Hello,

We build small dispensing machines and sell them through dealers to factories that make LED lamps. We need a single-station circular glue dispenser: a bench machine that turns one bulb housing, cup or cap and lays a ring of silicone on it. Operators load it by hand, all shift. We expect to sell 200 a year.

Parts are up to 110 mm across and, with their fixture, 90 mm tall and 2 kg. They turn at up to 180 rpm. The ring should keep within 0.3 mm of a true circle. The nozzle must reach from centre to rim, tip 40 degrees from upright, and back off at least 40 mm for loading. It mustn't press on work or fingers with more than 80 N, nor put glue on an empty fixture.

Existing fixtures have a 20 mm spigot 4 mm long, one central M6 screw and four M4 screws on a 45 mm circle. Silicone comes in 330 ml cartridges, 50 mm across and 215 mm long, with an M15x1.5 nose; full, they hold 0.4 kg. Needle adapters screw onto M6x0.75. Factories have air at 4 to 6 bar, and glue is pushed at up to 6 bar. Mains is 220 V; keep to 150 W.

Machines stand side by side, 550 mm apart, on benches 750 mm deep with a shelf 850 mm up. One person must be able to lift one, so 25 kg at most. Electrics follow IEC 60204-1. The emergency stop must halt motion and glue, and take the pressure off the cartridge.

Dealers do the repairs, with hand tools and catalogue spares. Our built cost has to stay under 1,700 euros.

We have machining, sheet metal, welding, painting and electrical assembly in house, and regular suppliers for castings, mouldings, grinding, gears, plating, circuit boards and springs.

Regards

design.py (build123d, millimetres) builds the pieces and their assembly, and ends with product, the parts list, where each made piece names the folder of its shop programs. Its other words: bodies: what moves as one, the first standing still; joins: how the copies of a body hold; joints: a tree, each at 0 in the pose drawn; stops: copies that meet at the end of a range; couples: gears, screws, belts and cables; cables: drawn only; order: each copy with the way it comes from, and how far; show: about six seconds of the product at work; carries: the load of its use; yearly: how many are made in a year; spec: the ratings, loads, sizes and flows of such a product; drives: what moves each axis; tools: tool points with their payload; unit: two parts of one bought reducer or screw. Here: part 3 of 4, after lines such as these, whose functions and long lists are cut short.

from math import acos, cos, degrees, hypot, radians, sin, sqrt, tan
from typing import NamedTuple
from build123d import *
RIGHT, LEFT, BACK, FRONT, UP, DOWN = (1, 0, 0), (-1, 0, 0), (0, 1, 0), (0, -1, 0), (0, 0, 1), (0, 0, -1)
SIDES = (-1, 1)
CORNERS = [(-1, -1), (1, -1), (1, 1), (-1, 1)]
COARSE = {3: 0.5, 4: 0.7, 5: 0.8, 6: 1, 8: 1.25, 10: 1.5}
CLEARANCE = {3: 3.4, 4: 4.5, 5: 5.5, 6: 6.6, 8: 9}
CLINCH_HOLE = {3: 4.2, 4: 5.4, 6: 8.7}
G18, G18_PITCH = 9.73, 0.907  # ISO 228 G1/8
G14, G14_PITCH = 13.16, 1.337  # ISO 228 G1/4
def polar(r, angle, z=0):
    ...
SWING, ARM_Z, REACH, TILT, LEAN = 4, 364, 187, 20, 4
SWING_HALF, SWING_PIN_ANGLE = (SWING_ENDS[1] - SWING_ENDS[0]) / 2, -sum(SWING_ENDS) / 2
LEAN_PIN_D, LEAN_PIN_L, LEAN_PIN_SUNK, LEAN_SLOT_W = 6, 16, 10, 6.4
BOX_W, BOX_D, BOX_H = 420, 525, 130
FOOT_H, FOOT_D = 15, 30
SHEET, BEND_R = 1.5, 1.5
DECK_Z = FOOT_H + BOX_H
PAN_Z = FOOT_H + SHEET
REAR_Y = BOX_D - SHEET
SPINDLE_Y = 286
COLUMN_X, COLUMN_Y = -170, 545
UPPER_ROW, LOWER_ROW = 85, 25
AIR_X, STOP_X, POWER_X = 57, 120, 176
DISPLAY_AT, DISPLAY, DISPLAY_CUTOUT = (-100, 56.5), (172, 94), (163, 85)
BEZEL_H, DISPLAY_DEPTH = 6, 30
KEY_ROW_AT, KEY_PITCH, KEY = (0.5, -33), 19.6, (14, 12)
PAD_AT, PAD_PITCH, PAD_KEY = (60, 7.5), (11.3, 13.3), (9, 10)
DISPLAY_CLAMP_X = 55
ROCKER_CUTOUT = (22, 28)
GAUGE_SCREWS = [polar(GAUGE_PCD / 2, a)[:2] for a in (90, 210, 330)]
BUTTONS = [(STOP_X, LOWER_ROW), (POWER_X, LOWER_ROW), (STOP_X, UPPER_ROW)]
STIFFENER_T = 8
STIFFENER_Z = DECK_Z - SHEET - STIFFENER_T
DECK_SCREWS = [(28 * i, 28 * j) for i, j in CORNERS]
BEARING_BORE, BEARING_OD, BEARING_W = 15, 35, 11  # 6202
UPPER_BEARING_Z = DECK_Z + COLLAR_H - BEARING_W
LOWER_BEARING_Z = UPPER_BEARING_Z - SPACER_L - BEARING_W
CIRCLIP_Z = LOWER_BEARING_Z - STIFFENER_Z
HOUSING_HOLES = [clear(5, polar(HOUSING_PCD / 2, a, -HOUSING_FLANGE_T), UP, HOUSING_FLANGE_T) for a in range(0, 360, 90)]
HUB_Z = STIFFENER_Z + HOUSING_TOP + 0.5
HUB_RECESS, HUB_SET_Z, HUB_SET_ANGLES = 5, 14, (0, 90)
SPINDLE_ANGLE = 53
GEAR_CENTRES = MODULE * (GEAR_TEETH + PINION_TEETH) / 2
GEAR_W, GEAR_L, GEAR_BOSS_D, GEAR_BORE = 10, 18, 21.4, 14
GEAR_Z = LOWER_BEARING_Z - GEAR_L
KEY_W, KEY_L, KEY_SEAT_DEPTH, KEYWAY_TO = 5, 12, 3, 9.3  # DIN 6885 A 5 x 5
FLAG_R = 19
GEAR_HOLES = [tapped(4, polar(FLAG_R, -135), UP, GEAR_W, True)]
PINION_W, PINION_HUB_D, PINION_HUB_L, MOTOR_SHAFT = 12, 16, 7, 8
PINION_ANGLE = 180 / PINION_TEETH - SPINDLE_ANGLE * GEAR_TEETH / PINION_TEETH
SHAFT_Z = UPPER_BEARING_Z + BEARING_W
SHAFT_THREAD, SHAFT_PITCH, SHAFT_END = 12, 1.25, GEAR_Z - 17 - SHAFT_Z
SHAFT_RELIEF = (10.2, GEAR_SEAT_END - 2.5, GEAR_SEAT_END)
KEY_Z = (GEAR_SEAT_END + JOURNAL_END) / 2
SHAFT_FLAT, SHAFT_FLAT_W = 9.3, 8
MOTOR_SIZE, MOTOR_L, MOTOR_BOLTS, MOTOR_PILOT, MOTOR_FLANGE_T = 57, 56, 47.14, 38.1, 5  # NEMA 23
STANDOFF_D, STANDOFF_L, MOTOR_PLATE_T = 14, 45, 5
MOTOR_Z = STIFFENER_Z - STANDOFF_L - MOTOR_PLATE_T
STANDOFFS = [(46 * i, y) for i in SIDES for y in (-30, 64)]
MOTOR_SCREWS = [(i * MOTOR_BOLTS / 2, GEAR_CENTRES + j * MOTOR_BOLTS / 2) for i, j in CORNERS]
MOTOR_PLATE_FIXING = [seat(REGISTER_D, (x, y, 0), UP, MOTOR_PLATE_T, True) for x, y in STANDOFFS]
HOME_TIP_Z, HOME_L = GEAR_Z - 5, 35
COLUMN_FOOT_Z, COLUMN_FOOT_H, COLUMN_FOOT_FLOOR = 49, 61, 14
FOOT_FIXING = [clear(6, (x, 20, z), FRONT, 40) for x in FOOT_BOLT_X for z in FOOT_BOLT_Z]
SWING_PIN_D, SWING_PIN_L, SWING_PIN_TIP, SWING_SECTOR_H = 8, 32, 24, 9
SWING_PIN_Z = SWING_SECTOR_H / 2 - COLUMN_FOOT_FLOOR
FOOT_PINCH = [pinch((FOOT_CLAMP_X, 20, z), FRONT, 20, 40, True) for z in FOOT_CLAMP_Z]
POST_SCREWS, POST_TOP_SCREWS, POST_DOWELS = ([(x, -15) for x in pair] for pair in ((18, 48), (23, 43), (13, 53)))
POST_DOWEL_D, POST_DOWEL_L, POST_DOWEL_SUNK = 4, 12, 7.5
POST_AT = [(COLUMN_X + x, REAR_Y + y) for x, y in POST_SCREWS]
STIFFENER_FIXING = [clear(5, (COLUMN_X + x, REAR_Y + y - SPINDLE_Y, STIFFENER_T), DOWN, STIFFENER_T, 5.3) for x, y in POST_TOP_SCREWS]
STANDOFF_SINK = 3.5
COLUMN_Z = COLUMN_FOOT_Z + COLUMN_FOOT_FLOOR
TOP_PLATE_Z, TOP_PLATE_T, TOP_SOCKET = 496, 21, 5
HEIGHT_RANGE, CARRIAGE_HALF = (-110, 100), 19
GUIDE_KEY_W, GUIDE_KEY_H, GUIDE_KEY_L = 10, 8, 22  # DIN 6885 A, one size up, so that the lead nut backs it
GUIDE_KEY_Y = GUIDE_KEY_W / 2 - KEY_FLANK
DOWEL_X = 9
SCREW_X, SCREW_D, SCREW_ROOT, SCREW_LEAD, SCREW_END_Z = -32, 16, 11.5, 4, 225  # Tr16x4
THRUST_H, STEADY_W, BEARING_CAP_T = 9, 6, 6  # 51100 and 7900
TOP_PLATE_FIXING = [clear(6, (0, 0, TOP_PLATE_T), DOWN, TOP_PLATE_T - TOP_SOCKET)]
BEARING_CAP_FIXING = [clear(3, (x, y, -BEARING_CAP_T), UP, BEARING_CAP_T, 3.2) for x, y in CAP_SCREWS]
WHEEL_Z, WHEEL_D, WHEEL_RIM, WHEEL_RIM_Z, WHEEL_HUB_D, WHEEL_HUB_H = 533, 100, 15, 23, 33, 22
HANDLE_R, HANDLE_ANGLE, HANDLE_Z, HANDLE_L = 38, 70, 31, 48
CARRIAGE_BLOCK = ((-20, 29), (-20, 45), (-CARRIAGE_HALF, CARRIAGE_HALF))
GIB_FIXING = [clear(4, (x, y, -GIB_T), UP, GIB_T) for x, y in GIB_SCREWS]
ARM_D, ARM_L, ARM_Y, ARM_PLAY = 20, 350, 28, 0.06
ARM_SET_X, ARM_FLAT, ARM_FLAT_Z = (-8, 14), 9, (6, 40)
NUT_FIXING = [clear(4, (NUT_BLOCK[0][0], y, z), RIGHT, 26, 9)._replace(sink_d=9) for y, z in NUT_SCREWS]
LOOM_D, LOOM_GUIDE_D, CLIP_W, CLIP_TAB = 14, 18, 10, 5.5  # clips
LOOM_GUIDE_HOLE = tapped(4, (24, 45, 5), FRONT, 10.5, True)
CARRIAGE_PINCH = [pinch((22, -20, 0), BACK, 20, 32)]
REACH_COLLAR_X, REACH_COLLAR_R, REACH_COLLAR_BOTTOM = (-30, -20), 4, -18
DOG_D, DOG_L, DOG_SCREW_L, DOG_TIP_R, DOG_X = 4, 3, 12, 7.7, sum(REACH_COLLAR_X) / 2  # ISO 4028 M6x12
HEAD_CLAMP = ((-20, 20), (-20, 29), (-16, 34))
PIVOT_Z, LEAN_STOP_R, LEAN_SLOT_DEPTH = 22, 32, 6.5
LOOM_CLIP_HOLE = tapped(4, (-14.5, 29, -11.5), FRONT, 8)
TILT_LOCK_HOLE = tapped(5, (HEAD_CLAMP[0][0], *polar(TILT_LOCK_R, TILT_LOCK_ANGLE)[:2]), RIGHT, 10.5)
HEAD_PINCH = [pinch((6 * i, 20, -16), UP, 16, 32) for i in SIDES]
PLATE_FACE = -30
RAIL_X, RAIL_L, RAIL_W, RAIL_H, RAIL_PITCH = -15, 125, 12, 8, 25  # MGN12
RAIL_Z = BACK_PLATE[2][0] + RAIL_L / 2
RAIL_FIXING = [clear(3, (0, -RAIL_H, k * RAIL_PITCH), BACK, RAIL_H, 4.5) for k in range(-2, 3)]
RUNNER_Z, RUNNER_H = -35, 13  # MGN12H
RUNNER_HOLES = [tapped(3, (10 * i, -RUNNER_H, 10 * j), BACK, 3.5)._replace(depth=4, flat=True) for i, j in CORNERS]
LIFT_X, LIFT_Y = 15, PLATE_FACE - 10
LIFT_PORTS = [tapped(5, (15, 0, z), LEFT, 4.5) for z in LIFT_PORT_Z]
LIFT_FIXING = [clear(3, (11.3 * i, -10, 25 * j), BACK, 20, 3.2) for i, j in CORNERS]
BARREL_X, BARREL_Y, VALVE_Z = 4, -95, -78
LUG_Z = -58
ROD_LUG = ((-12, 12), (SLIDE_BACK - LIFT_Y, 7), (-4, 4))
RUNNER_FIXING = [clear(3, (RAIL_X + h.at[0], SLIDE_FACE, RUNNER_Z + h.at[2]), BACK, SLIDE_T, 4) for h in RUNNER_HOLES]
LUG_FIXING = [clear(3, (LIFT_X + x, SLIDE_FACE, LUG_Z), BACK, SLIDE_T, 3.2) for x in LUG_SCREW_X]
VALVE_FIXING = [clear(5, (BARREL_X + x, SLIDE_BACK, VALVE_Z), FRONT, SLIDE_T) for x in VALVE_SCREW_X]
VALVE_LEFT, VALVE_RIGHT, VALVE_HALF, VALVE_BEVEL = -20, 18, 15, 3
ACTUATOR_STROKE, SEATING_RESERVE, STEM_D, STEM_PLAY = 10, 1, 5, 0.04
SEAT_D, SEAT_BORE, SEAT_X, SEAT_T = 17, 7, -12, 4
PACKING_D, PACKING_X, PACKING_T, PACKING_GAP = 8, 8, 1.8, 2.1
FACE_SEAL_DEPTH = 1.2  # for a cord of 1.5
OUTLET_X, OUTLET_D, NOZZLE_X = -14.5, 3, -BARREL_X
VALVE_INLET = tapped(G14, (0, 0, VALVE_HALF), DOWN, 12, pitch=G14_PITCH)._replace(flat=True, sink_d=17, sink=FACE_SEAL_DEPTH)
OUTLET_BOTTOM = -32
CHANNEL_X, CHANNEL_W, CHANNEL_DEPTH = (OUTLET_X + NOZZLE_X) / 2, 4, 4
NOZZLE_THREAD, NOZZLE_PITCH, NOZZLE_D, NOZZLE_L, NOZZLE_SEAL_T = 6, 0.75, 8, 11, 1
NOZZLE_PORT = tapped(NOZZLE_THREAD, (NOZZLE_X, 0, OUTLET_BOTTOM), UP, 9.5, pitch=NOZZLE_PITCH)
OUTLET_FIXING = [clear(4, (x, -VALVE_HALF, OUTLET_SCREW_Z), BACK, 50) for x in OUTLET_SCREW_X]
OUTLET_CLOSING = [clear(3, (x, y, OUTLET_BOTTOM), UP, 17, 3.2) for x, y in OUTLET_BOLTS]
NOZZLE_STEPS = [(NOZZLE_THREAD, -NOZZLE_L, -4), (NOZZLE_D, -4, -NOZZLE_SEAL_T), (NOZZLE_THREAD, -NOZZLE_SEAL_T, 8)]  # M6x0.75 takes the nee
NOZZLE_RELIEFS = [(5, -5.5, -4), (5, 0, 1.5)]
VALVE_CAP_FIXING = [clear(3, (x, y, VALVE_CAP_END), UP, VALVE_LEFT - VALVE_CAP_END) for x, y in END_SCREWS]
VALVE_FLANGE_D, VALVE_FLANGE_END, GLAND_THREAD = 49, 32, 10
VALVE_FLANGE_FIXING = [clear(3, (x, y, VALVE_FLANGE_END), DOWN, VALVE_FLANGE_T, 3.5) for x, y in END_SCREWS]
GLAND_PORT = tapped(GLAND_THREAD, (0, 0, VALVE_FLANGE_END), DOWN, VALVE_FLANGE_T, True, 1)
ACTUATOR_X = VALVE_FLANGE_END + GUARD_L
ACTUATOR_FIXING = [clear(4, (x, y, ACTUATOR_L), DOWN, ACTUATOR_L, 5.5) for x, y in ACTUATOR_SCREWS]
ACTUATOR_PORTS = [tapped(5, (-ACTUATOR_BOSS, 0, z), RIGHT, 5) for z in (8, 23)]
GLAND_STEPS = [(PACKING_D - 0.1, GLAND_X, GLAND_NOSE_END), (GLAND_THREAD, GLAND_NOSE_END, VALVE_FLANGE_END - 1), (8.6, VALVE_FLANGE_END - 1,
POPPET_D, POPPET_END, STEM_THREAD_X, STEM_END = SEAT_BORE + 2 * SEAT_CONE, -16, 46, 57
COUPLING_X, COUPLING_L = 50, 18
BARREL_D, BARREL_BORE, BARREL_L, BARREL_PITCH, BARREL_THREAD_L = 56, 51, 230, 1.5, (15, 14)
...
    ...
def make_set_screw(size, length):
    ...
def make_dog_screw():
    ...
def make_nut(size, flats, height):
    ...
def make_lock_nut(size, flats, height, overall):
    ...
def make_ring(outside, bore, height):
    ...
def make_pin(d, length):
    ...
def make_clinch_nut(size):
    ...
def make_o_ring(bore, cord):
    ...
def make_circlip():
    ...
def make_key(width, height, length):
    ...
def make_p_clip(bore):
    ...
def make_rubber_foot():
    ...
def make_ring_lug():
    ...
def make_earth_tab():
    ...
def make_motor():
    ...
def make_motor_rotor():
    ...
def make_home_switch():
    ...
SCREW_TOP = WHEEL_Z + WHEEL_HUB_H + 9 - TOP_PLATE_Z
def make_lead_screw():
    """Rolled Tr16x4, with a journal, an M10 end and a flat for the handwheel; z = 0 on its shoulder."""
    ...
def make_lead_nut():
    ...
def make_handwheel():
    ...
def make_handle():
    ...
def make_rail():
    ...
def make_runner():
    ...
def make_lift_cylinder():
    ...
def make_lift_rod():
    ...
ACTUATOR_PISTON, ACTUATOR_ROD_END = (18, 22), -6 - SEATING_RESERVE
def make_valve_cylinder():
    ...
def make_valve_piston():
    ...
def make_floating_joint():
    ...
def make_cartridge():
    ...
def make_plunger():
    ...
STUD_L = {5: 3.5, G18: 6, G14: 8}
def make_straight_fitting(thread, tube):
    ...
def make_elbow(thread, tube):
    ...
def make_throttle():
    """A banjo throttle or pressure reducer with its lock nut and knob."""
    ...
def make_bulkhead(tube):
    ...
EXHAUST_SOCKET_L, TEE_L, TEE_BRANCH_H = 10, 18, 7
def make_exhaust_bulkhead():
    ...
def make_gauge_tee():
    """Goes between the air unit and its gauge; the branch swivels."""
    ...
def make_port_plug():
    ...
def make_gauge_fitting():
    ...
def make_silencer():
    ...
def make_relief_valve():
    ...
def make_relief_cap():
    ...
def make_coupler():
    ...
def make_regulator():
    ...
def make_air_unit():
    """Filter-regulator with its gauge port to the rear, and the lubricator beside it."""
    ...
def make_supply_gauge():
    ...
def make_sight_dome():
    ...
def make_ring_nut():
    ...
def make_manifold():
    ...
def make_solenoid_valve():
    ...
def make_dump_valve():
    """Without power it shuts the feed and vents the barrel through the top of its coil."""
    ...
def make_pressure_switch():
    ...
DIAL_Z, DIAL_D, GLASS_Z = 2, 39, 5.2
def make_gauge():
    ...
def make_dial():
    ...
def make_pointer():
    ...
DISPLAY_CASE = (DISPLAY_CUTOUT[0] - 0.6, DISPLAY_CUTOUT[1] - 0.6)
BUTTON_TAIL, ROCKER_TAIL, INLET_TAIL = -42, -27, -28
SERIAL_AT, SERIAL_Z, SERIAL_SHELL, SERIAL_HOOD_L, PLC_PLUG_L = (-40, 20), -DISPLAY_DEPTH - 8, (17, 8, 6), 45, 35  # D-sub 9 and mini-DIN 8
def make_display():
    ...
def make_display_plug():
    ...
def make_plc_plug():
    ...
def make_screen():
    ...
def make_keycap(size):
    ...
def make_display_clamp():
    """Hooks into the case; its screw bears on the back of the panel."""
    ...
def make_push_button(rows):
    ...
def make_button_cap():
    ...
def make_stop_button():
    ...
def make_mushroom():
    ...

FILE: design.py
def snap_barbs(half_width, length):
    """Sprung barbs on two sides of a snap-in body, 0.6 proud behind the sheet."""
    for i in SIDES:
        prism([(i * (half_width - 1), -SHEET - 0.05), (i * (half_width + 0.6), -SHEET - 0.05), (i * (half_width - 0.2), -9), (i * (half_width - 1), -9)], -length / 2, length / 2, Plane.XZ)
        block((i * (half_width - 2.4), i * (half_width - 1.2)), (-length, length), (-11, 0), Mode.SUBTRACT)


def make_rocker_switch():
    with BuildPart() as switch:
        slab(ROCKER_CUTOUT[0] - 0.3, ROCKER_CUTOUT[1] - 0.3, -18, 0)
        snap_barbs(ROCKER_CUTOUT[0] / 2, 10)
        slab(26, 32, 0, 2.5, 1.5)
        slab(17, 22, 0.5, 2.5, mode=Mode.SUBTRACT)
        slab(6.3, 0.8, ROCKER_TAIL, -18, 0, [(5 * i, 7 * j) for i, j in CORNERS])
    return switch.part


def make_rocker():
    with BuildPart() as rocker:
        prism([(-10.7, 0.5), (10.7, 0.5), (10.7, 3.2), (0, 4), (-10, 7.5)], -8.2, 8.2, Plane.YZ)
    return rocker.part


def make_inlet():
    with BuildPart() as inlet:
        slab(INLET_CUTOUT[0] - 0.3, INLET_CUTOUT[1] - 0.3, -20, 0)
        snap_barbs(INLET_CUTOUT[0] / 2, 10)
        slab(31, 35, 0, 2.5, 2)
        prism([(-10.5, 3), (10.5, 3), (10.5, -8), (6, -13), (-6, -13), (-10.5, -8)], -15, 2.5, mode=Mode.SUBTRACT)
        slab(2, 4, -15, -1, 0, [(-7, -3), (7, -3), (0, -7)])
        slab(22, 8, 2.5, 3.5, 1, [(0, 10)])  # fuse drawer
        slab(0.8, 4.8, INLET_TAIL, -20, 0, [(-7, -3), (7, -3), (0, 7)])
    return inlet.part


def make_pedal_socket():
    with BuildPart() as socket:
        turned(stepped([(16, -11, 0), (19, 0, 2), (15, 2, 8)], 0.3))
        hollow(12.5, -3, 8)
        for i in SIDES:
            rod(2, -16, 5, (3 * i, 0, 0))
    return socket.part


def make_cable_gland():
    with BuildPart() as gland:
        turned([(12, -8), (12, 5.5), (16.7, 5.5), (16.7, 16), (12, 22)])
        hexagon(15, 0, 3.5)
        hollow(5, -8, 22)
    return gland.part


def make_part_sensor():
    with BuildPart() as sensor:
        turned(stepped([(18, 4, SENSOR_L - 14), (16, SENSOR_L - 14, SENSOR_L - 5), (7, SENSOR_L - 5, SENSOR_L)]))
    return sensor.part


def make_sensor_lens():
    with BuildPart() as lens:
        turned(stepped([(16.5, 0, 4)]))
    return lens.part


TERMINAL_PITCH = 9.5


def make_power_supply():
    w, l, h = SUPPLY
    with BuildPart() as supply:
        slab(w, l, 0, h)
        block((-w / 2 + 1, w / 2 - 1), (-l / 2, -l / 2 + 14), (16, h), Mode.SUBTRACT)
        for k in range(-3, 4):
            rod(6, 16, 18, (k * TERMINAL_PITCH, -l / 2 + 7, 0))
        slab(30, 3, h - 1, h, 1, [(20 * i, y) for i in SIDES for y in range(-48, 70, 9)], Mode.SUBTRACT)
        drill(SUPPLY_HOLES)
    return supply.part


def make_driver():
    w, l, h = DRIVER
    with BuildPart() as driver:
        slab(w, l, 0, 4, 2)
        slab(w, l - 22, 4, h, 1)
        block((w / 2, w / 2 + 11), (-42, -10), (12, 27))  # motor and supply plug
        block((w / 2, w / 2 + 11), (12, 42), (12, 27))  # step, direction and enable plug
        block((w / 2 - 3, w / 2), (-8, 10), (16, 24), Mode.SUBTRACT)  # setting switches
        slab(CLEARANCE[4], 10.5, 0, 4, 2, [(0, (DRIVER_STUD_Y + 3) * i) for i in SIDES], Mode.SUBTRACT)
    return driver.part


def make_din_rail():
    with BuildPart() as rail:
        half = [(13.5, 0), (13.5, DIN_H - 1), (17.5, DIN_H - 1), (17.5, DIN_H), (12.5, DIN_H), (12.5, 1)]
        prism(half + [(-y, z) for y, z in reversed(half)], -DIN_L / 2, DIN_L / 2, Plane.YZ)
        pierce([(DIN_STUD_X * i, 0, CLEARANCE[4]) for i in SIDES], Plane.XY, 0, 1)
    return rail.part


def plc_screw(k, row):
    """Whole numbers lie in the outer tier of terminals, halves in the inner."""
    return (k * 7.6, row * (PLC[1] / 2 - (12 if k % 1 else 4.5)))


def make_plc():
    w, l, h = PLC
    with BuildPart() as plc:
        slab(w, l, 0, h - 22, 2)
        slab(w, l - 34, h - 22, h, 2)
        for i in SIDES:
            prism([(i * y, z) for y, z in [(17.6, 0), (17.6, -1.05), (16.9, -1.05), (17.8, -4), (19, -4), (19, 0)]], -w / 2, w / 2, Plane.YZ)
            for k in range(-8, 9):
                rod(5.5, h - 22, h - 20, (*plc_screw(k / 2, i), 0))
        drill([PLC_PORT])
    return plc.part


# ================================================================ where things stand
PANEL = PANEL_PLANE.location
SPINDLE = Pos(0, SPINDLE_Y, 0)
STIFFENER = SPINDLE * Pos(0, 0, STIFFENER_Z)
TURNING = SPINDLE * Rot(0, 0, SPINDLE_ANGLE)
MOTOR_PLATE_AT = SPINDLE * Pos(0, 0, MOTOR_Z)
MOTOR = MOTOR_PLATE_AT * Pos(0, GEAR_CENTRES, 0)
PINION = SPINDLE * Pos(0, GEAR_CENTRES, GEAR_Z - 1) * Rot(0, 0, PINION_ANGLE)
FOOT = Pos(COLUMN_X, COLUMN_Y, COLUMN_FOOT_Z)
COLUMN = Pos(COLUMN_X, COLUMN_Y, 0) * Rot(0, 0, SWING)
SWING_PIN = COLUMN * Rot(0, 0, SWING_PIN_ANGLE) * Pos(SWING_PIN_TIP - SWING_PIN_L, 0, COLUMN_Z + SWING_PIN_Z) * Rot(0, 90, 0)
TOP = COLUMN * Pos(0, 0, TOP_PLATE_Z)
SCREW = TOP * Pos(SCREW_X, 0, 0) * Rot(0, 0, HANDLE_ANGLE)
WHEEL = SCREW * Pos(0, 0, WHEEL_Z - TOP_PLATE_Z)
CARRIAGE = COLUMN * Pos(0, 0, ARM_Z)
NUT = CARRIAGE * Pos(SCREW_X, 0, 0)
GIB = CARRIAGE * Pos(0, 0, -CARRIAGE_HALF)
ON_ARM = CARRIAGE * Pos(REACH, ARM_Y, 0)
CLAMP = ON_ARM * Rot(-TILT, 0, 0)
HEAD = CLAMP * Pos(0, 0, PIVOT_Z) * Rot(0, -LEAN, 0) * Pos(0, 0, -PIVOT_Z)
RAIL = HEAD * Pos(RAIL_X, PLATE_FACE, RAIL_Z)
RUNNER = HEAD * Pos(RAIL_X, PLATE_FACE, RUNNER_Z)
LIFT = HEAD * Pos(LIFT_X, LIFT_Y, 0)
VALVE = HEAD * Pos(BARREL_X, BARREL_Y, VALVE_Z)
STEM = VALVE * Rot(0, 90, 0)
ACTUATOR = STEM * Pos(0, 0, ACTUATOR_X)
BARREL = HEAD * Pos(BARREL_X, BARREL_Y, 0)
BARREL_TOP = BARREL * Pos(0, 0, TOP_CAP_Z)
BARREL_ELBOW = BARREL_TOP * Pos(0, TOP_PORT_Y, 0)
DISPLAY_FACE = PANEL * Pos(*DISPLAY_AT)
GAUGE = PANEL * Pos(AIR_X, UPPER_ROW)
REGULATOR = PANEL * Pos(AIR_X, LOWER_ROW, -SHEET)
ROCKER = PANEL * Pos(POWER_X, UPPER_ROW)
RESET, START, STOP = (PANEL * Pos(*at) for at in BUTTONS)
AIR_UNIT = Pos(*AIR_UNIT_AT)
SENSOR_BRACKET = SPINDLE * Pos(polar(SENSOR_R, SENSOR_ANGLE, DECK_Z)) * Rot(0, 0, SENSOR_ANGLE - 90)
SENSOR = SENSOR_BRACKET * SENSOR_EYE_PLANE.location * Pos(0, 0, -SENSOR_NOSE)
MANIFOLD_BASE = Pos(*MANIFOLD_AT, PAN_Z)
SOLENOIDS = [MANIFOLD_BASE * Pos(x, 0, MANIFOLD[2]) for x in STATION_X]
DUMP_VALVE, AIR_SWITCH = Pos(*DUMP_VALVE_AT, PAN_Z), Pos(*AIR_SWITCH_AT, PAN_Z)
PLC_BASE = Pos(*PLC_AT, PAN_Z + DIN_H)
BOARD_Z = FOOT_H + BOARD_POST


def up(z):
    return Pos(0, 0, z)


def facing(at, way, toward=None):
    return Plane(origin=at, x_dir=toward, z_dir=way).location


def rear(at, y=BOX_D):
    """On the rear panel, facing out."""
    return Pos(at[0], y, at[1]) * Rot(-90, 0, 0)


def behind(at, y=REAR_Y):
    """On the inside of the rear panel, facing in."""
    return Pos(at[0], y, at[1]) * Rot(90, 0, 0)


def under(at, z=FOOT_H):
    return Pos(*at, z) * Rot(180, 0, 0)


def mouths(place, holes, toward=None):
    """Where a screw's head or a fitting sits on each hole."""
    return [place * facing(Vector(h.at) + Vector(h.way) * h.sink, -Vector(h.way), toward) for h in holes]


def spot(place, x=0, y=0, z=0):
    return list((place * Pos(x, y, z)).position)


def along(place, way):
    return list(Vector(spot(place, *way)) - place.position)


BEHIND_PANEL = under((0, 0), -SHEET)
DISPLAY_CLAMPS = [DISPLAY_FACE * Pos(i * DISPLAY_CLAMP_X, j * DISPLAY_CASE[1] / 2) * Rot(0, 0, 90 - 90 * j) for i, j in CORNERS]
KEYS = [DISPLAY_FACE * Pos(KEY_ROW_AT[0] + (k - 3.5) * KEY_PITCH, KEY_ROW_AT[1], BEZEL_H - 0.5) for k in range(8)]
PAD_KEYS = [DISPLAY_FACE * Pos(PAD_AT[0] + (k % 3 - 1) * PAD_PITCH[0], PAD_AT[1] + (1.5 - k // 3) * PAD_PITCH[1], BEZEL_H - 0.5) for k in range(12)]
THROTTLES = mouths(LIFT, LIFT_PORTS, UP)
ACTUATOR_FITTINGS = mouths(ACTUATOR, ACTUATOR_PORTS)
(UP_REDUCER, DOWN_REDUCER), (GLUE_SHUT_PORT, GLUE_OPEN_PORT) = (mouths(valve, SOLENOID_PORTS, LEFT) for valve in SOLENOIDS)
SOLENOID_FITTINGS = [GLUE_SHUT_PORT, GLUE_OPEN_PORT]
MANIFOLD_IN, MANIFOLD_END = mouths(MANIFOLD_BASE, MANIFOLD_PORTS)
EXHAUST_ELBOWS = mouths(MANIFOLD_BASE, MANIFOLD_EXHAUSTS, UP)
DUMP_FITTINGS, SWITCH_FITTINGS = mouths(DUMP_VALVE, IN_LINE_PORTS), mouths(AIR_SWITCH, IN_LINE_PORTS)
REGULATOR_ELBOWS = [facing(spot(REGULATOR, *h.at), -Vector(h.way), BACK) for h in REGULATOR_PORTS[:2]]
REGULATOR_TAP, = mouths(REGULATOR, REGULATOR_PORTS[2:])
GAUGE_TAP = GAUGE * under((0, 0), -35)
AIR_UNIT_ELBOWS = mouths(AIR_UNIT, AIR_UNIT_PORTS, DOWN)
GAUGE_TEE, = mouths(AIR_UNIT, [AIR_GAUGE_PORT], DOWN)
DISPLAY_PLUG = DISPLAY_FACE * under(SERIAL_AT, SERIAL_Z)
PLC_PLUG, = mouths(PLC_BASE, [PLC_PORT])
TILT_LOCK = CLAMP * facing((REACH_COLLAR_X[0], *TILT_LOCK_HOLE.at[1:]), LEFT)
LOOM_GUIDE, = mouths(CARRIAGE, [LOOM_GUIDE_HOLE], RIGHT)
LOOM_CLIP, = mouths(CLAMP, [LOOM_CLIP_HOLE], LEFT)
COUPLER = HEAD * facing(COUPLER_AT, COUPLER_WAY)
LUG_T, EARTH_WASHER_T = 0.8, 0.5
EARTH_LUGS = [*[Pos(*EARTH_AT, PAN_Z + LUG_T * k) * Rot(0, 0, a) for k, a in enumerate((180, -110, -40, 30))], behind(REAR_EARTH_AT) * Rot(0, 0, -90)]
EARTH_TAB = Pos(*SHELL_EARTH_AT, PAN_Z + SHEET) * Rot(0, 0, 180)
EARTH_WASHERS = [place * up(LUG_T) for place in (EARTH_LUGS[3], EARTH_TAB, EARTH_LUGS[4])]

if __name__ == "__main__":
    m3, m4, m5, m6, m8 = (lambda length, size=size: make_cap_screw(size, length) for size in (3, 4, 5, 6, 8))
    m4_nut, m5_thin_nut, m10_thin_nut = make_nut(4, 7, 3.2), make_nut(5, 8, 2.5), make_nut(10, 16, 5)
    panel_screw, button_screw, m4_clinch, m4_stud = make_button_screw(4, 6), make_button_screw(4, 8), make_clinch_nut(4), make_pin(4, 12)
    button_cap, keycap, pad_keycap = make_button_cap(), make_keycap(KEY), make_keycap(PAD_KEY)
    pilot_fitting, m6_button_screw = make_straight_fitting(5, 4), make_button_screw(6, 12)

    def copies(piece, places):
        return [place * piece for place in places]

    assembly = Compound(children=[
        up(FOOT_H) * make_base_pan(),  # Base pan-1
        Location() * make_shell(),  # Shell-1
        behind((0, 0), BOX_D) * make_rear_panel(),  # Rear panel-1
        Pos(COLUMN_X, REAR_Y, PAN_Z) * make_post(),  # Post-1
        STIFFENER * make_stiffener(),  # Deck stiffener-1
        *copies(make_clinch_nut(6), [Pos(*at, PAN_Z) for at in FEET]),  # Foot nut
        *copies(make_rubber_foot(), [Pos(*at, FOOT_H) for at in FEET]),  # Rubber foot
        *copies(m6_button_screw, [under(at, 9) for at in FEET]),  # Foot screw
        *copies(m4_clinch, [behind(at, REAR_Y - SHEET) for at in REAR_PAN_SCREWS]),  # Pan nut
        *copies(m4_clinch, [Pos(*at, PAN_Z + SHEET) for at in PAN_SCREWS]),  # Shell bottom nut
        *copies(m4_clinch, [behind(at, REAR_Y - SHEET) for at in REAR_SIDE_SCREWS + REAR_TOP_SCREWS]),  # Shell rear nut
        *copies(panel_screw, [under(at) for at in PAN_SCREWS]),  # Pan screw
        *copies(panel_screw, [rear(at) for at in REAR_PAN_SCREWS + REAR_SIDE_SCREWS + REAR_TOP_SCREWS]),  # Rear screw
        Pos(*HATCH_AT, FOOT_H - SHEET) * make_hatch_cover(),  # Hatch cover-1
        *copies(m4_clinch, [Pos(*at, PAN_Z) for at in HATCH_SCREWS]),  # Hatch nut
        *copies(panel_screw, [under(at, FOOT_H - SHEET) for at in HATCH_SCREWS]),  # Hatch screw
        *copies(make_button_screw(6, 16), [under(at) for at in POST_AT]),  # Post screw
        *copies(make_pin(POST_DOWEL_D, POST_DOWEL_L), [Pos(COLUMN_X + x, REAR_Y + y, STIFFENER_Z - POST_DOWEL_SUNK) for x, y in POST_DOWELS]),  # Post dowel
        *copies(m5(16), mouths(STIFFENER, STIFFENER_FIXING)),  # Stiffener screw
        *copies(m4(8), [SPINDLE * Pos(*at, DECK_Z) for at in DECK_SCREWS]),  # Deck screw

        STIFFENER * make_bearing_housing(),  # Bearing housing-1
        *copies(m5(14), mouths(STIFFENER, HOUSING_HOLES)),  # Housing screw
        *copies(make_ring(BEARING_OD, 21.5, BEARING_W), [SPINDLE * up(z) for z in (UPPER_BEARING_Z, LOWER_BEARING_Z)]),  # Spindle bearing outer
        *copies(make_ring(21.4, BEARING_BORE, BEARING_W), [SPINDLE * up(z) for z in (UPPER_BEARING_Z, LOWER_BEARING_Z)]),  # Spindle bearing inner
        SPINDLE * up(LOWER_BEARING_Z + BEARING_W) * make_outer_spacer(),  # Outer spacer-1
        SPINDLE * up(LOWER_BEARING_Z + BEARING_W) * make_inner_spacer(),  # Inner spacer-1
        STIFFENER * up(CIRCLIP_Z) * make_circlip(),  # Circlip-1
        TURNING * up(SHAFT_Z) * make_spindle_shaft(),  # Spindle shaft-1
        TURNING * Pos(GEAR_BORE / 2 - KEY_SEAT_DEPTH, 0, SHAFT_Z + KEY_Z) * make_key(KEY_W, KEY_W, KEY_L),  # Gear key-1
        TURNING * up(GEAR_Z) * make_gear(),  # Gear-1
        TURNING * under((0, 0), GEAR_Z) * make_lock_nut(SHAFT_THREAD, 18, 10.8, 14.4),  # Spindle nut-1
        *copies(m4(8), mouths(TURNING * up(GEAR_Z), GEAR_HOLES)),  # Home flag
        TURNING * up(HUB_Z) * make_hub(),  # Hub-1
        *copies(make_set_screw(5, 8), [TURNING * facing(polar(SHAFT_FLAT + 8, a, HUB_Z + HUB_SET_Z), polar(1, a)) for a in HUB_SET_ANGLES]),  # Hub set screw
        *copies(make_motor_standoff(), [STIFFENER * Pos(*at, -STANDOFF_L) for at in STANDOFFS]),  # Motor standoff
        *copies(m6_button_screw, [STIFFENER * Pos(*at, STIFFENER_T - STANDOFF_SINK) for at in STANDOFFS]),  # Standoff screw
        MOTOR_PLATE_AT * make_motor_plate(),  # Motor plate-1
        *copies(m6_button_screw, mouths(MOTOR_PLATE_AT, MOTOR_PLATE_FIXING)),  # Motor plate screw
        MOTOR * make_motor(),  # Stepper motor-1
        MOTOR * Rot(0, 0, PINION_ANGLE) * make_motor_rotor(),  # Stepper rotor-1
        *copies(m4(10), [MOTOR_PLATE_AT * under(at, -MOTOR_FLANGE_T) for at in MOTOR_SCREWS]),  # Motor screw
        PINION * make_pinion(),  # Pinion-1
        PINION * facing((MOTOR_SHAFT / 2 + 4.5, 0, -PINION_HUB_L / 2), RIGHT) * make_set_screw(4, 5),  # Pinion set screw-1
        SPINDLE * Pos(0, -FLAG_R, HOME_TIP_Z) * make_home_switch(),  # Home switch-1
        MOTOR_PLATE_AT * under((0, -FLAG_R), 0) * make_nut(8, 13, 4),  # Home switch nut-1

        FOOT * make_column_foot(),  # Column foot-1
        *copies(m6(55), mouths(FOOT, FOOT_FIXING)),  # Column foot bolt
        *copies(m6(35), [FOOT * facing(h.at, BACK) for h in FOOT_PINCH]),  # Swing clamp screw
        COLUMN * up(COLUMN_Z) * make_column(),  # Column-1
        SWING_PIN * make_pin(SWING_PIN_D, SWING_PIN_L),  # Swing stop pin-1
        COLUMN * under((0, 0), COLUMN_Z + SWING_PIN_Z - SWING_PIN_D / 2 - 6) * make_set_screw(6, 6),  # Stop pin set screw-1
        TOP * Pos(DOWEL_X, 0, TOP_SOCKET - 5) * make_pin(4, 8),  # Top dowel-1
        TOP * make_top_plate(),  # Top plate-1
        *copies(m6(30), mouths(TOP, TOP_PLATE_FIXING)),  # Top plate screw
        TOP * make_bearing_cap(),  # Bearing cap-1
        *copies(m3(10), mouths(TOP, BEARING_CAP_FIXING)),  # Bearing cap screw
        SCREW * make_ring(22, 13.9, STEADY_W),  # Screw bearing outer-1
        SCREW * make_ring(13.8, 10, STEADY_W),  # Screw bearing inner-1
        SCREW * up(TOP_PLATE_T - THRUST_H) * make_ring(24, 11, THRUST_H - 2.5),  # Thrust bearing race-1
        SCREW * up(TOP_PLATE_T - 2.5) * make_ring(24, 10, 2.5),  # Thrust bearing washer-1
        SCREW * make_lead_screw(),  # Lead screw-1
        SCREW * up(TOP_PLATE_T) * m10_thin_nut,  # Thrust nut-1
        WHEEL * up(-5) * m10_thin_nut,  # Handwheel back nut-1
        WHEEL * make_handwheel(),  # Handwheel-1
        WHEEL * Pos(HANDLE_R, 0, HANDLE_Z) * make_handle(),  # Handle-1
        WHEEL * up(WHEEL_HUB_H) * make_nut(10, 16, 8.4),  # Handwheel nut-1
        CARRIAGE * make_carriage(),  # Carriage-1
        CARRIAGE * make_carriage_bush(),  # Carriage bush-1
        GIB * make_gib(),  # Gib-1
        *copies(m4(14), mouths(GIB, GIB_FIXING)),  # Gib screw
        CARRIAGE * facing(CARRIAGE_PINCH[0].at, FRONT) * m6(30),  # Height clamp screw-1
        CARRIAGE * Pos(CARRIAGE_BLOCK[0][0], GUIDE_KEY_Y, 0) * make_key(GUIDE_KEY_W, GUIDE_KEY_H, GUIDE_KEY_L),  # Guide key-1
        NUT * make_lead_nut(),  # Lead nut-1
        *copies(m4(25), mouths(NUT, NUT_FIXING)),  # Lead nut screw
        CARRIAGE * Pos(CARRIAGE_BLOCK[0][0], ARM_Y, 0) * Rot(0, 90, 0) * make_arm(),  # Arm-1
        *copies(make_set_screw(6, 8), [CARRIAGE * facing((x, ARM_Y + ARM_FLAT + 8, 0), BACK) for x in ARM_SET_X]),  # Arm set screw

        ON_ARM * make_reach_collar(),  # Reach collar-1
        ON_ARM * under((DOG_X, 0), -DOG_TIP_R) * make_dog_screw(),  # Dog screw-1
        TILT_LOCK * make_ring(10, 5.3, 1),  # Tilt lock washer-1
        TILT_LOCK * up(1) * m5(20),  # Tilt lock screw-1
        CLAMP * make_head_clamp(),  # Head clamp-1
        *copies(m6(30), [CLAMP * facing(h.at, DOWN) for h in HEAD_PINCH]),  # Head clamp screw
        CLAMP * facing((0, HEAD_CLAMP[1][0] + LEAN_PIN_SUNK, PIVOT_Z - LEAN_STOP_R), FRONT) * make_pin(LEAN_PIN_D, LEAN_PIN_L),  # Lean stop pin-1
        LOOM_GUIDE * make_p_clip(LOOM_GUIDE_D),  # Loom guide-1
        LOOM_CLIP * make_p_clip(LOOM_D),  # Loom clip-1
        *copies(button_screw, [LOOM_GUIDE * up(2), LOOM_CLIP * up(2)]),  # Clip screw
        CLAMP * facing((0, HEAD_CLAMP[1][1], PIVOT_Z), BACK) * make_ring(18, 8.4, 2),  # Head spring washer-1
        CLAMP * facing((0, HEAD_CLAMP[1][1] + 2, PIVOT_Z), BACK) * m8(60),  # Head bolt-1
        HEAD * make_back_plate(),  # Back plate-1
        RAIL * make_rail(),  # Lift rail-1
        *copies(m3(10), mouths(RAIL, RAIL_FIXING)),  # Rail screw
        RUNNER * make_runner(),  # Lift runner-1
        LIFT * make_lift_cylinder(),  # Lift cylinder-1
        LIFT * make_lift_rod(),  # Lift piston-1
        *copies(m3(25), mouths(LIFT, LIFT_FIXING[::2])),  # Lift cylinder screw
        *copies(make_throttle(), THROTTLES),  # Throttle
        RUNNER * make_slide_spacer(),  # Slide spacer-1
        HEAD * make_slide_plate(),  # Slide plate-1
        *copies(m3(16), mouths(HEAD, RUNNER_FIXING)),  # Runner screw
        LIFT * up(LUG_Z) * make_rod_lug(),  # Rod lug-1
        *copies(m3(12), mouths(HEAD, LUG_FIXING)),  # Rod lug screw
        *copies(m5_thin_nut, [LIFT * up(LUG_Z + ROD_LUG[2][1]), LIFT * under((0, 0), LUG_Z + ROD_LUG[2][0])]),  # Rod nut

        VALVE * make_valve_body(),  # Valve body-1
        *copies(m5(20), mouths(HEAD, VALVE_FIXING)),  # Valve screw
        STEM * up(SEAT_X + SEAT_T - FACE_SEAL_DEPTH / 2) * make_o_ring(14, 1.5),  # Seat seal-1
        STEM * up(SEAT_X) * make_valve_seat(),  # Valve seat-1
        STEM * make_valve_stem(),  # Valve stem-1
        *copies(make_packing_ring(), [STEM * up(PACKING_X + k * (PACKING_T + PACKING_GAP)) for k in range(3)]),  # Packing ring
        *copies(make_o_ring(5, 1.8), [STEM * up(PACKING_X + k * (PACKING_T + PACKING_GAP) - PACKING_GAP / 2) for k in (1, 2)]),  # Stem seal
        STEM * make_gland_nut(),  # Gland nut-1
        STEM * up(VALVE_LEFT + FACE_SEAL_DEPTH / 2) * make_o_ring(17, 1.5),  # Valve cap seal-1

        STEM * make_valve_cap(),  # Valve cap-1
        *copies(m3(25), mouths(STEM, VALVE_CAP_FIXING)),  # Valve cap screw
        STEM * make_valve_flange(),  # Valve flange-1
        *copies(m3(16), mouths(STEM, VALVE_FLANGE_FIXING)),  # Valve flange screw
        STEM * under((0, 0), COUPLING_X) * m5_thin_nut,  # Stem nut-1
        STEM * up(COUPLING_X) * make_floating_joint(),  # Floating joint-1
        ACTUATOR * under((0, 0), ACTUATOR_ROD_END) * make_nut(5, 8, 4.7),  # Joint nut-1
        *copies(make_coupling_guard(), [STEM * Pos(0, 0, VALVE_FLANGE_END) * Rot(0, 0, a) for a in (0, 180)]),  # Coupling guard
        ACTUATOR * make_valve_cylinder(),  # Valve cylinder-1
        ACTUATOR * make_valve_piston(),  # Valve piston-1
        *copies(m4(85), mouths(ACTUATOR, ACTUATOR_FIXING)),  # Valve cylinder screw
        *copies(pilot_fitting, ACTUATOR_FITTINGS),  # Valve air fitting
        VALVE * Pos(CHANNEL_X, 0, -VALVE_HALF - FACE_SEAL_DEPTH / 2) * make_o_ring(15, 1.5),  # Outlet seal-1
        VALVE * make_outlet_block(),  # Outlet block-1
        *copies(m3(20), mouths(VALVE, OUTLET_CLOSING)),  # Outlet closing screw
        *copies(m4(55), mouths(VALVE, OUTLET_FIXING)),  # Outlet block screw
        VALVE * under((NOZZLE_X, 0), OUTLET_BOTTOM) * make_ring(NOZZLE_D, NOZZLE_THREAD + 0.1, NOZZLE_SEAL_T),  # Nozzle seal-1
        VALVE * Pos(NOZZLE_X, 0, OUTLET_BOTTOM) * make_nozzle(),  # Nozzle-1

        BARREL * up(NECK_Z - FACE_SEAL_DEPTH / 2) * make_o_ring(13, 1.5),  # Neck seal-1
        BARREL * up(NECK_Z) * make_neck(),  # Neck-1
        BARREL * up(BOTTOM_CAP_Z) * make_bottom_cap(),  # Bottom cap-1
        BARREL * up(BOTTOM_CAP_Z + BOTTOM_CAP_SEAT.depth / 2) * make_o_ring(22, 2),  # Bottom cap seal-1
        BARREL * up(NECK_Z + NECK_TOP - FACE_SEAL_DEPTH / 2) * make_o_ring(15, 1.5),  # Cartridge seal-1
        BARREL * up(BARREL_Z) * make_barrel_tube(),  # Barrel tube-1
        BARREL * up(NECK_Z + NECK_TOP) * make_cartridge(),  # Cartridge-1
        BARREL * up(NECK_Z + NECK_TOP + CARTRIDGE_L - 23) * make_plunger(),  # Cartridge plunger-1
        *copies(make_cap_gasket(), [BARREL * up(z) for z in GASKET_Z]),  # Cap gasket
        BARREL_TOP * Rot(0, 180, 0) * make_top_cap(),  # Top cap-1
        BARREL_TOP * Pos(0, -TOP_PORT_Y, 0) * make_relief_valve(),  # Relief valve-1
        BARREL_TOP * Pos(0, -TOP_PORT_Y, 0) * make_relief_cap(),  # Relief valve hood-1
        BARREL_ELBOW * make_elbow(G18, 8),  # Barrel elbow-1
        COUPLER * make_coupler(),  # Hose coupler-1

        DISPLAY_FACE * make_display(),  # Display-1
        DISPLAY_FACE * make_screen(),  # Display screen-1
        KEYS[0] * keycap,  # Escape key-1
        *copies(keycap, KEYS[1:-1]),  # Function key
        KEYS[-1] * keycap,  # Enter key-1
        *copies(pad_keycap, PAD_KEYS[:-1]),  # Number key
        PAD_KEYS[-1] * pad_keycap,  # Clear key-1
        *copies(make_display_clamp(), DISPLAY_CLAMPS),  # Display clamp
        *copies(m3(20), [place * under((0, 5), -SHEET - 20) for place in DISPLAY_CLAMPS]),  # Display clamp screw
        DISPLAY_PLUG * make_display_plug(),  # Display plug-1
        GAUGE * make_gauge(),  # Gauge-1
        GAUGE * up(DIAL_Z) * make_dial(),  # Gauge dial-1
        GAUGE * up(DIAL_Z) * Rot(0, 0, 225) * make_pointer(),  # Gauge pointer-1
        GAUGE * up(GLASS_Z) * make_pin(DIAL_D, 1),  # Gauge glass-1
        *copies(make_button_screw(3, 6), [GAUGE * Pos(*at, 1.5) for at in GAUGE_SCREWS]),  # Gauge screw
        *copies(make_nut(3, 5.5, 2.4), [GAUGE * under(at, -SHEET) for at in GAUGE_SCREWS]),  # Gauge nut
        GAUGE_TAP * make_gauge_fitting(),  # Gauge fitting-1
        REGULATOR * make_regulator(),  # Glue regulator-1
        *copies(make_ring_nut(), [REGULATOR * up(SHEET), AIR_UNIT * up(BRACKET_T)]),  # Ring nut
        *copies(make_elbow(G14, 6), REGULATOR_ELBOWS),  # Regulator elbow
        REGULATOR_TAP * make_straight_fitting(G18, 4),  # Regulator gauge fitting-1
        STOP * make_stop_button(),  # Stop button-1
        STOP * make_mushroom(),  # Stop mushroom-1
        RESET * make_push_button(SIDES),  # Reset button-1
        RESET * button_cap,  # Reset cap-1
        START * make_push_button([0]),  # Start button-1
        START * button_cap,  # Start cap-1
        *copies(make_nut(22, 26, 4), [place * BEHIND_PANEL for place in (RESET, START, STOP)]),  # Button nut
        ROCKER * make_rocker_switch(),  # Power switch-1
        ROCKER * make_rocker(),  # Power rocker-1

        AIR_UNIT * make_air_bracket(),  # Air unit bracket-1
        *copies(m4_clinch, [behind(at) for at in BRACKET_NUTS]),  # Bracket nut
        *copies(button_screw, [rear(at, BOX_D + BRACKET_T) for at in BRACKET_NUTS]),  # Bracket screw
        AIR_UNIT * make_air_unit(),  # Air unit-1
        AIR_UNIT * Pos(-AIR_UNIT_PITCH, 0, -7) * make_sight_dome(),  # Sight dome-1
        *copies(make_elbow(G14, 8), AIR_UNIT_ELBOWS),  # Air unit elbow
        GAUGE_TEE * make_gauge_tee(),  # Dry air tee-1
        GAUGE_TEE * up(TEE_L) * make_supply_gauge(),  # Supply gauge-1
        rear(SUPPLY_BULKHEAD) * make_bulkhead(8),  # Supply bulkhead-1
        behind(SUPPLY_BULKHEAD) * make_nut(16, 19, 4),  # Supply bulkhead nut-1
        *copies(make_bulkhead(6), [rear(at) for at in BARREL_BULKHEADS]),  # Barrel bulkhead
        *copies(make_nut(14, 17, 4), [behind(at) for at in BARREL_BULKHEADS]),  # Barrel bulkhead nut
        *copies(make_exhaust_bulkhead(), [rear(at) for at in EXHAUST_BULKHEADS]),  # Exhaust bulkhead
        *copies(make_nut(14, 17, 4), [behind(at) for at in EXHAUST_BULKHEADS]),  # Exhaust bulkhead nut
        *copies(make_silencer(), [rear(at) * up(EXHAUST_SOCKET_L) for at in EXHAUST_BULKHEADS]),  # Silencer
        *copies(make_bulkhead(4), [rear(at) for at in PILOT_BULKHEADS]),  # Pilot bulkhead
        *copies(make_nut(12, 14, 4), [behind(at) for at in PILOT_BULKHEADS]),  # Pilot bulkhead nut
        rear(INLET_AT) * make_inlet(),  # Mains inlet-1
        rear(PEDAL_AT) * make_pedal_socket(),  # Pedal socket-1
        behind(PEDAL_AT) * make_nut(16, 19, 3),  # Pedal socket nut-1
        rear(GLAND_AT) * make_cable_gland(),  # Cable gland-1
        behind(GLAND_AT) * make_nut(12, 15, 3),  # Cable gland nut-1
        SENSOR_BRACKET * make_sensor_bracket(),  # Sensor bracket-1
        *copies(m4_clinch, [under(at, DECK_Z - SHEET) for at in SENSOR_SCREWS]),  # Shell deck nut
        *copies(panel_screw, [Pos(*at, DECK_Z + SHEET) for at in SENSOR_SCREWS]),  # Sensor bracket screw
        SENSOR * make_part_sensor(),  # Part sensor-1
        SENSOR * make_sensor_lens(),  # Part sensor lens-1
        *copies(make_nut(18, SENSOR_NUT_AF, SENSOR_NUT_H), [SENSOR * up(SENSOR_NOSE + z) for z in (-SHEET / 2 - SENSOR_NUT_H, SHEET / 2)]),  # Part sensor nut

        Pos(*SUPPLY_AT, PAN_Z) * make_power_supply(),  # Power supply-1
        *copies(make_ring(7, 3.2, 0.5), [under(at) for at in SUPPLY_SCREWS]),  # Power supply washer
        *copies(make_button_screw(3, 5), [under(at) * up(0.5) for at in SUPPLY_SCREWS]),  # Power supply screw
        *copies(m4_stud, [Pos(*at, FOOT_H) for at in PAN_STUDS]),  # Pan stud
        Pos(*DRIVER_AT, PAN_Z) * make_driver(),  # Stepper driver-1
        Pos(*PLC_AT, PAN_Z) * make_din_rail(),  # Mounting rail-1
        *copies(m4_nut, [Pos(*at, PAN_Z + z) for at, z in zip(PAN_STUDS, (4, 4, 1, 1))]),  # Stud nut
        PLC_BASE * make_plc(),  # PLC-1
        PLC_PLUG * make_plc_plug(),  # PLC plug-1
        *copies(make_ring(CLINCH_HOLE[3], 3, BOARD_POST), [Pos(*at, FOOT_H) for at in BOARD_POSTS]),  # Board standoff
        Pos(*BOARD_AT, BOARD_Z) * make_interface_board(),  # Interface board-1
        *copies(make_button_screw(3, 6), [Pos(*at, BOARD_Z + BOARD[2]) for at in BOARD_POSTS]),  # Board screw
        MANIFOLD_BASE * make_manifold(),  # Manifold-1
        *copies(button_screw, [under(at) for at in MANIFOLD_SCREWS]),  # Manifold screw
        MANIFOLD_IN * make_straight_fitting(G14, 8),  # Manifold inlet-1
        MANIFOLD_END * make_port_plug(),  # Manifold plug-1
        *copies(make_elbow(G18, 6), EXHAUST_ELBOWS),  # Exhaust elbow
        *copies(make_solenoid_valve(), SOLENOIDS),  # Solenoid valve
        *copies(m3(35), [place for valve in SOLENOIDS for place in mouths(valve, SOLENOID_FIXING)]),  # Solenoid screw
        *copies(pilot_fitting, SOLENOID_FITTINGS),  # Solenoid fitting
        DOWN_REDUCER * make_throttle(),  # Down pressure reducer-1
        UP_REDUCER * make_throttle(),  # Up pressure reducer-1
        DUMP_VALVE * make_dump_valve(),  # Barrel dump valve-1
        AIR_SWITCH * make_pressure_switch(),  # Pressure switch-1
        *copies(make_straight_fitting(G18, 6), DUMP_FITTINGS + SWITCH_FITTINGS),  # Dry air fitting
        *copies(button_screw, [under(at) for at in IN_LINE_SCREWS]),  # Air part screw
        *copies(m4_stud, [Pos(*EARTH_AT, FOOT_H), Pos(*SHELL_EARTH_AT, PAN_Z), behind(REAR_EARTH_AT, BOX_D)]),  # Earth stud
        *copies(make_ring(8, 4.3, EARTH_WASHER_T), EARTH_WASHERS),  # Earth washer
        *copies(make_ring_lug(), EARTH_LUGS),  # Earth lug
        EARTH_TAB * make_earth_tab(),  # Earth tab-1
        *copies(m4_nut, [place * up(EARTH_WASHER_T) for place in EARTH_WASHERS]),  # Earth nut
    ])


# ================================================================ the product
ALUMINIUM, STEEL, SHEET_STEEL, STAINLESS, BRONZE = "aluminium 6061-T6", "steel C45", "steel DC01", "stainless steel 303", "phosphor bronze"
WHITE, BLACK, RED, GREEN = "#e6e6e3 paint", "black plastic", "#c8202c plastic", "#23843f plastic"


def made(folder, material, finish="aluminium", *threads):
    return {"folder": folder, "material": material, "finish": finish, **({"threads": list(threads)} if threads else {})}


def bought(name, material, finish, grams, *threads):
    return {"bought": name, "material": material, "finish": finish, "grams": grams, **({"threads": list(threads)} if threads else {})}


def male(d, pitch, z0, z1):
    return {"male": True, "d": d, "pitch": pitch, "from": [0, 0, z0], "to": [0, 0, z1]}


def female(d, pitch, z0, z1, x=0, y=0):
    return {"male": False, "d": d, "pitch": pitch, "from": [x, y, z0], "to": [x, y, z1]}


def taps(*holes):
    return [{"male": False, "d": h.tap, "pitch": h.pitch, "from": list(h.at), "to": list(Vector(h.at) + Vector(h.way) * h.tap_depth)} for h in holes]


def fitting(name, thread, grams):
    return bought(name, "brass", BLACK, grams, male(thread, {5: COARSE[5], G18: G18_PITCH, G14: G14_PITCH}[thread], 0, -STUD_L[thread]))


def panel_nut(d, pitch, height, grams):
    return bought(f"panel nut M{d}x{pitch}", "brass", "nickel", grams, female(d, pitch, 0, height))


STANDARD = {
    "ISO4762 M3x10": ["Bearing cap screw", "Rail screw"], "ISO4762 M3x12": ["Rod lug screw"], "ISO4762 M3x16": ["Runner screw", "Valve flange screw"],
    "ISO4762 M3x20": ["Outlet closing screw", "Display clamp screw"], "ISO4762 M3x25": ["Lift cylinder screw", "Valve cap screw"],
    "ISO4762 M3x35": ["Solenoid screw"], "ISO4762 M4x8": ["Deck screw", "Home flag"], "ISO4762 M4x10": ["Motor screw"], "ISO4762 M4x14": ["Gib screw"],
    "ISO4762 M4x25": ["Lead nut screw"], "ISO4762 M4x55": ["Outlet block screw"], "ISO4762 M4x85": ["Valve cylinder screw"], "ISO4762 M5x14": ["Housing screw"],
    "ISO4762 M5x16": ["Stiffener screw"], "ISO4762 M5x20": ["Valve screw", "Tilt lock screw"],
    "ISO4762 M6x30": ["Top plate screw", "Height clamp screw", "Head clamp screw"], "ISO4762 M6x35": ["Swing clamp screw"],
    "ISO4762 M6x55": ["Column foot bolt"], "ISO4762 M8x60": ["Head bolt"],
    "ISO7380 M3x5": ["Power supply screw"], "ISO7380 M3x6": ["Board screw", "Gauge screw"],
    "ISO7380 M4x6": ["Pan screw", "Rear screw", "Hatch screw", "Sensor bracket screw"],
    "ISO7380 M4x8": ["Bracket screw", "Manifold screw", "Clip screw", "Air part screw"],
    "ISO7380 M6x12": ["Foot screw", "Standoff screw", "Motor plate screw"], "ISO7380 M6x16": ["Post screw"],
    "ISO4026 M4x5": ["Pinion set screw"], "ISO4026 M6x6": ["Stop pin set screw"], "ISO4026 M5x8": ["Hub set screw"], "ISO4026 M6x8": ["Arm set screw"],
    "ISO4032 M3": ["Gauge nut"], "ISO4032 M4": ["Stud nut", "Earth nut"], "ISO4032 M5": ["Joint nut"], "ISO4032 M10": ["Handwheel nut"],
    "ISO10511 M12x1.25": ["Spindle nut"], "ISO4035 M5": ["Rod nut", "Stem nut"], "ISO4035 M8x1": ["Home switch nut"],
    "ISO4035 M10": ["Thrust nut", "Handwheel back nut"], "ISO2338 4x8": ["Top dowel"], "ISO2338 4x12": ["Post dowel"], "ISO2338 6x16": ["Lean stop pin"],
    "ISO7089 M3": ["Power supply washer"], "ISO7089 M5": ["Tilt lock washer"],
    "CLINCH M4": ["Pan nut", "Shell bottom nut", "Shell rear nut", "Shell deck nut", "Bracket nut", "Hatch nut"],
    "CLINCH M6": ["Foot nut"], "STUD M4x12": ["Pan stud", "Earth stud"],
    "STANDOFF M3x10": ["Board standoff"], "BEARING 6202": ["Spindle bearing outer", "Spindle bearing inner"],
    "GLAND M12": ["Cable gland"],
    "ORING 5x1.8": ["Stem seal"], "ORING 13x1.5": ["Neck seal"], "ORING 14x1.5": ["Seat seal"], "ORING 15x1.5": ["Outlet seal", "Cartridge seal"],
    "ORING 17x1.5": ["Valve cap seal"], "ORING 22x2": ["Bottom cap seal"],
}
STEPPER = "stepper motor NEMA 23, 57 x 56, two-phase 1.8 degrees, 3 A, 1.2 N m"
SCREW_SET = "lead screw Tr16x4 with nickel-plated bronze block nut, end and nut machined to order"
GUIDE = "linear ball guide MGN12H, rail 125"
LIFT_UNIT = "free-mount air cylinder 16 x 50, double-acting, 7 bar"
VALVE_UNIT = "compact air cylinder SDA25 x 10, double-acting, 9 bar"
DISPLAY_UNIT = "keypad text display OP320, 172 x 94, 24 V 4 W"
GAUGE_UNIT = "panel pressure gauge 40 with front flange, 0 to 10 bar, G1/8"
AIR_SET = "filter-regulator and lubricator AFC2000, 5 micron, G1/4, 10 bar"
SENSOR_UNIT = "photoelectric sensor E3F-DS30C4, M18, 24 V, with two nuts"
STOP_UNIT = "emergency stop switch 22 mm, twist release, 2 NC, 24 V 5 A"
RESET_UNIT, START_UNIT = (f"push button switch 22 mm, {kind}, 24 V 5 A" for kind in ("yellow, 2 NO", "green, 1 NO"))
ROCKER_UNIT = "rocker switch KCD4, two-pole, 250 V 16 A"
RELIEF_UNIT = "ring-pull relief valve G1/8, 7 bar"
CARTRIDGE_UNIT = "glue cartridge 330 ml with plunger"
WHEEL_UNIT = "spoked phenolic handwheel 100 with revolving handle, D bore 10"

pieces = {
    "Base pan": made("base_pan", SHEET_STEEL, WHITE),
    "Shell": made("shell", SHEET_STEEL, WHITE),
    "Rear panel": made("rear_panel", SHEET_STEEL, WHITE),
    "Hatch cover": made("hatch_cover", SHEET_STEEL, WHITE),
    "Air unit bracket": made("air_unit_bracket", "mild steel S235", "black paint"),
    "Sensor bracket": made("sensor_bracket", SHEET_STEEL, WHITE),
    "Post": made("post", ALUMINIUM),
    "Deck stiffener": made("deck_stiffener", ALUMINIUM),
    "Bearing housing": made("bearing_housing", ALUMINIUM),
    "Outer spacer": made("outer_spacer", STEEL, "blackened steel"),
    "Inner spacer": made("inner_spacer", STEEL, "blackened steel"),
    "Spindle shaft": made("spindle_shaft", STEEL, "nickel", male(SHAFT_THREAD, SHAFT_PITCH, SHAFT_END, SHAFT_RELIEF[1])),
    "Gear": made("gear", STEEL, "blackened steel"),
    "Pinion": made("pinion", STEEL, "blackened steel"),
    "Hub": made("hub", ALUMINIUM),
    "Motor plate": made("motor_plate", ALUMINIUM),
    "Motor standoff": made("motor_standoff", ALUMINIUM),
    "Column foot": made("column_foot", ALUMINIUM),
    "Column": made("column", STEEL, "chrome"),
    "Top plate": made("top_plate", ALUMINIUM),
    "Bearing cap": made("bearing_cap", ALUMINIUM),
    "Carriage": made("carriage", ALUMINIUM),
    "Carriage bush": made("carriage_bush", BRONZE, "bronze"),
    "Gib": made("gib", BRONZE, "bronze"),
    "Arm": made("arm", STEEL, "chrome"),
    "Reach collar": made("reach_collar", ALUMINIUM),
    "Head clamp": made("head_clamp", ALUMINIUM),
    "Back plate": made("back_plate", ALUMINIUM),
    "Slide spacer": made("slide_spacer", ALUMINIUM),
    "Slide plate": made("slide_plate", ALUMINIUM),
    "Rod lug": made("rod_lug", ALUMINIUM),
    "Valve body": made("valve_body", ALUMINIUM, "aluminium", *taps(VALVE_INLET)),
    "Valve seat": made("valve_seat", "PTFE", "white plastic"),
    "Packing ring": made("packing_ring", "PTFE", "white plastic"),
    "Valve stem": made("valve_stem", STAINLESS, "stainless steel", male(STEM_D, COARSE[STEM_D], STEM_THREAD_X, STEM_END)),
    "Gland nut": made("gland_nut", "brass C360", "nickel", male(GLAND_THREAD, GLAND_PORT.pitch, *GLAND_STEPS[1][1:])),
    "Valve cap": made("valve_cap", ALUMINIUM),
    "Valve flange": made("valve_flange", ALUMINIUM, "aluminium", *taps(GLAND_PORT)),
    "Coupling guard": made("coupling_guard", ALUMINIUM),
    "Outlet block": made("outlet_block", ALUMINIUM, "aluminium", *taps(NOZZLE_PORT)),
    "Nozzle": made("nozzle", STAINLESS, "stainless steel", male(NOZZLE_THREAD, NOZZLE_PITCH, NOZZLE_RELIEFS[1][2], NOZZLE_STEPS[2][2])),
    "Neck": made("neck", STAINLESS, "stainless steel", male(G14, G14_PITCH, NECK_TAIL, NECK_RELIEFS[0][1]),
                 male(NECK_THREAD, NECK_PITCH, NECK_RELIEFS[1][2], NECK_THREAD_END), *taps(NECK_SOCKET)),
    "Bottom cap": made("bottom_cap", ALUMINIUM, "black anodised", female(BARREL_D, BARREL_PITCH, CAP_RELIEF[2], CAP_H), *taps(BOTTOM_CAP_PORT)),
    "Top cap": made("top_cap", ALUMINIUM, "black anodised", female(BARREL_D, BARREL_PITCH, CAP_RELIEF[2], CAP_H), *taps(*TOP_CAP_PORTS)),
    "Barrel tube": made("barrel_tube", ALUMINIUM, "aluminium", male(BARREL_D, BARREL_PITCH, 0, BARREL_THREAD_L[0]),
                        male(BARREL_D, BARREL_PITCH, BARREL_L - BARREL_THREAD_L[1], BARREL_L)),
    "Cap gasket": made("cap_gasket", "rubber NBR", "black rubber"),
    "Interface board": made("interface_board", "FR4", "green plastic"),

    **{name: {"bought": size, **({"finish": "zinc steel"} if size.startswith("ISO") else {})} for size, names in STANDARD.items() for name in names},
    "Rubber foot": bought("rubber foot 30 x 15 with steel washer, for M6", "rubber", "black rubber", 12),
    "Circlip": {**bought("circlip DIN 472 35 x 1.5", "spring steel", "blackened steel", 4), "flexible": True},
    "Gear key": bought("parallel key DIN 6885 A 5 x 5 x 12", "steel", "steel", 2),
    "Guide key": bought("parallel key DIN 6885 A 10 x 8 x 22", "steel", "steel", 12),
    "Swing stop pin": bought("hardened dowel pin ISO 8734 8 x 32", "steel", "steel", 13),
    "Nozzle seal": bought("sealing ring 6 x 8 x 1", "aluminium", "aluminium", 0.1),
    "Loom clip": bought("P-clip 14, 10 wide, for M4", "PA6", "white plastic", 1),
    "Loom guide": bought("P-clip 18, 10 wide, for M4", "PA6", "white plastic", 1),
    "Head spring washer": bought("conical spring washer DIN 6796 M8", "spring steel", "blackened steel", 3),
    "Earth washer": bought("toothed lock washer DIN 6798 A M4", "spring steel", "zinc steel", 0.1),
    "Dog screw": bought("dog-point set screw ISO 4028 M6x12", "steel", "blackened steel", 2, male(6, 1, DOG_L, DOG_SCREW_L)),
    "Earth tab": bought("earth terminal M4 with tab 6.3 and locking receptacle, 1.5 mm2", "brass", "tin", 2),
    "Earth lug": bought("ring terminal M4, 1.5 mm2", "copper", "tin", 1),
    "Stepper motor": bought(STEPPER, "steel", "black paint", 480),
    "Stepper rotor": bought(STEPPER, "steel", "steel", 220),
    "Home switch": bought("inductive proximity switch M8x1, 2 mm, NPN, 24 V", "brass", "nickel", 15, male(8, 1, 0, 5 - HOME_L)),
    "Screw bearing outer": bought("angular contact ball bearing 7900A", "steel", "steel", 7),
    "Screw bearing inner": bought("angular contact ball bearing 7900A", "steel", "steel", 3),
    "Thrust bearing race": bought("thrust ball bearing 51100", "steel", "steel", 13),
    "Thrust bearing washer": bought("thrust ball bearing 51100", "steel", "steel", 7),
    "Lead screw": bought(SCREW_SET, "steel", "zinc steel", 370, male(10, 1.5, TOP_PLATE_T - 2, SCREW_TOP)),
    "Lead nut": bought(SCREW_SET, BRONZE, "nickel", 250),
    "Handwheel": bought(WHEEL_UNIT, "bakelite", BLACK, 125, female(6, 1, HANDLE_Z, HANDLE_Z - 11, HANDLE_R)),
    "Handle": bought(WHEEL_UNIT, "bakelite", BLACK, 30, male(6, 1, 0, -9)),
    "Lift rail": bought(GUIDE, "steel", "steel", 81),
    "Lift runner": bought(GUIDE, "steel", "steel", 54, *taps(*RUNNER_HOLES)),
    "Lift cylinder": bought(LIFT_UNIT, "aluminium", "aluminium", 110, *taps(*LIFT_PORTS)),
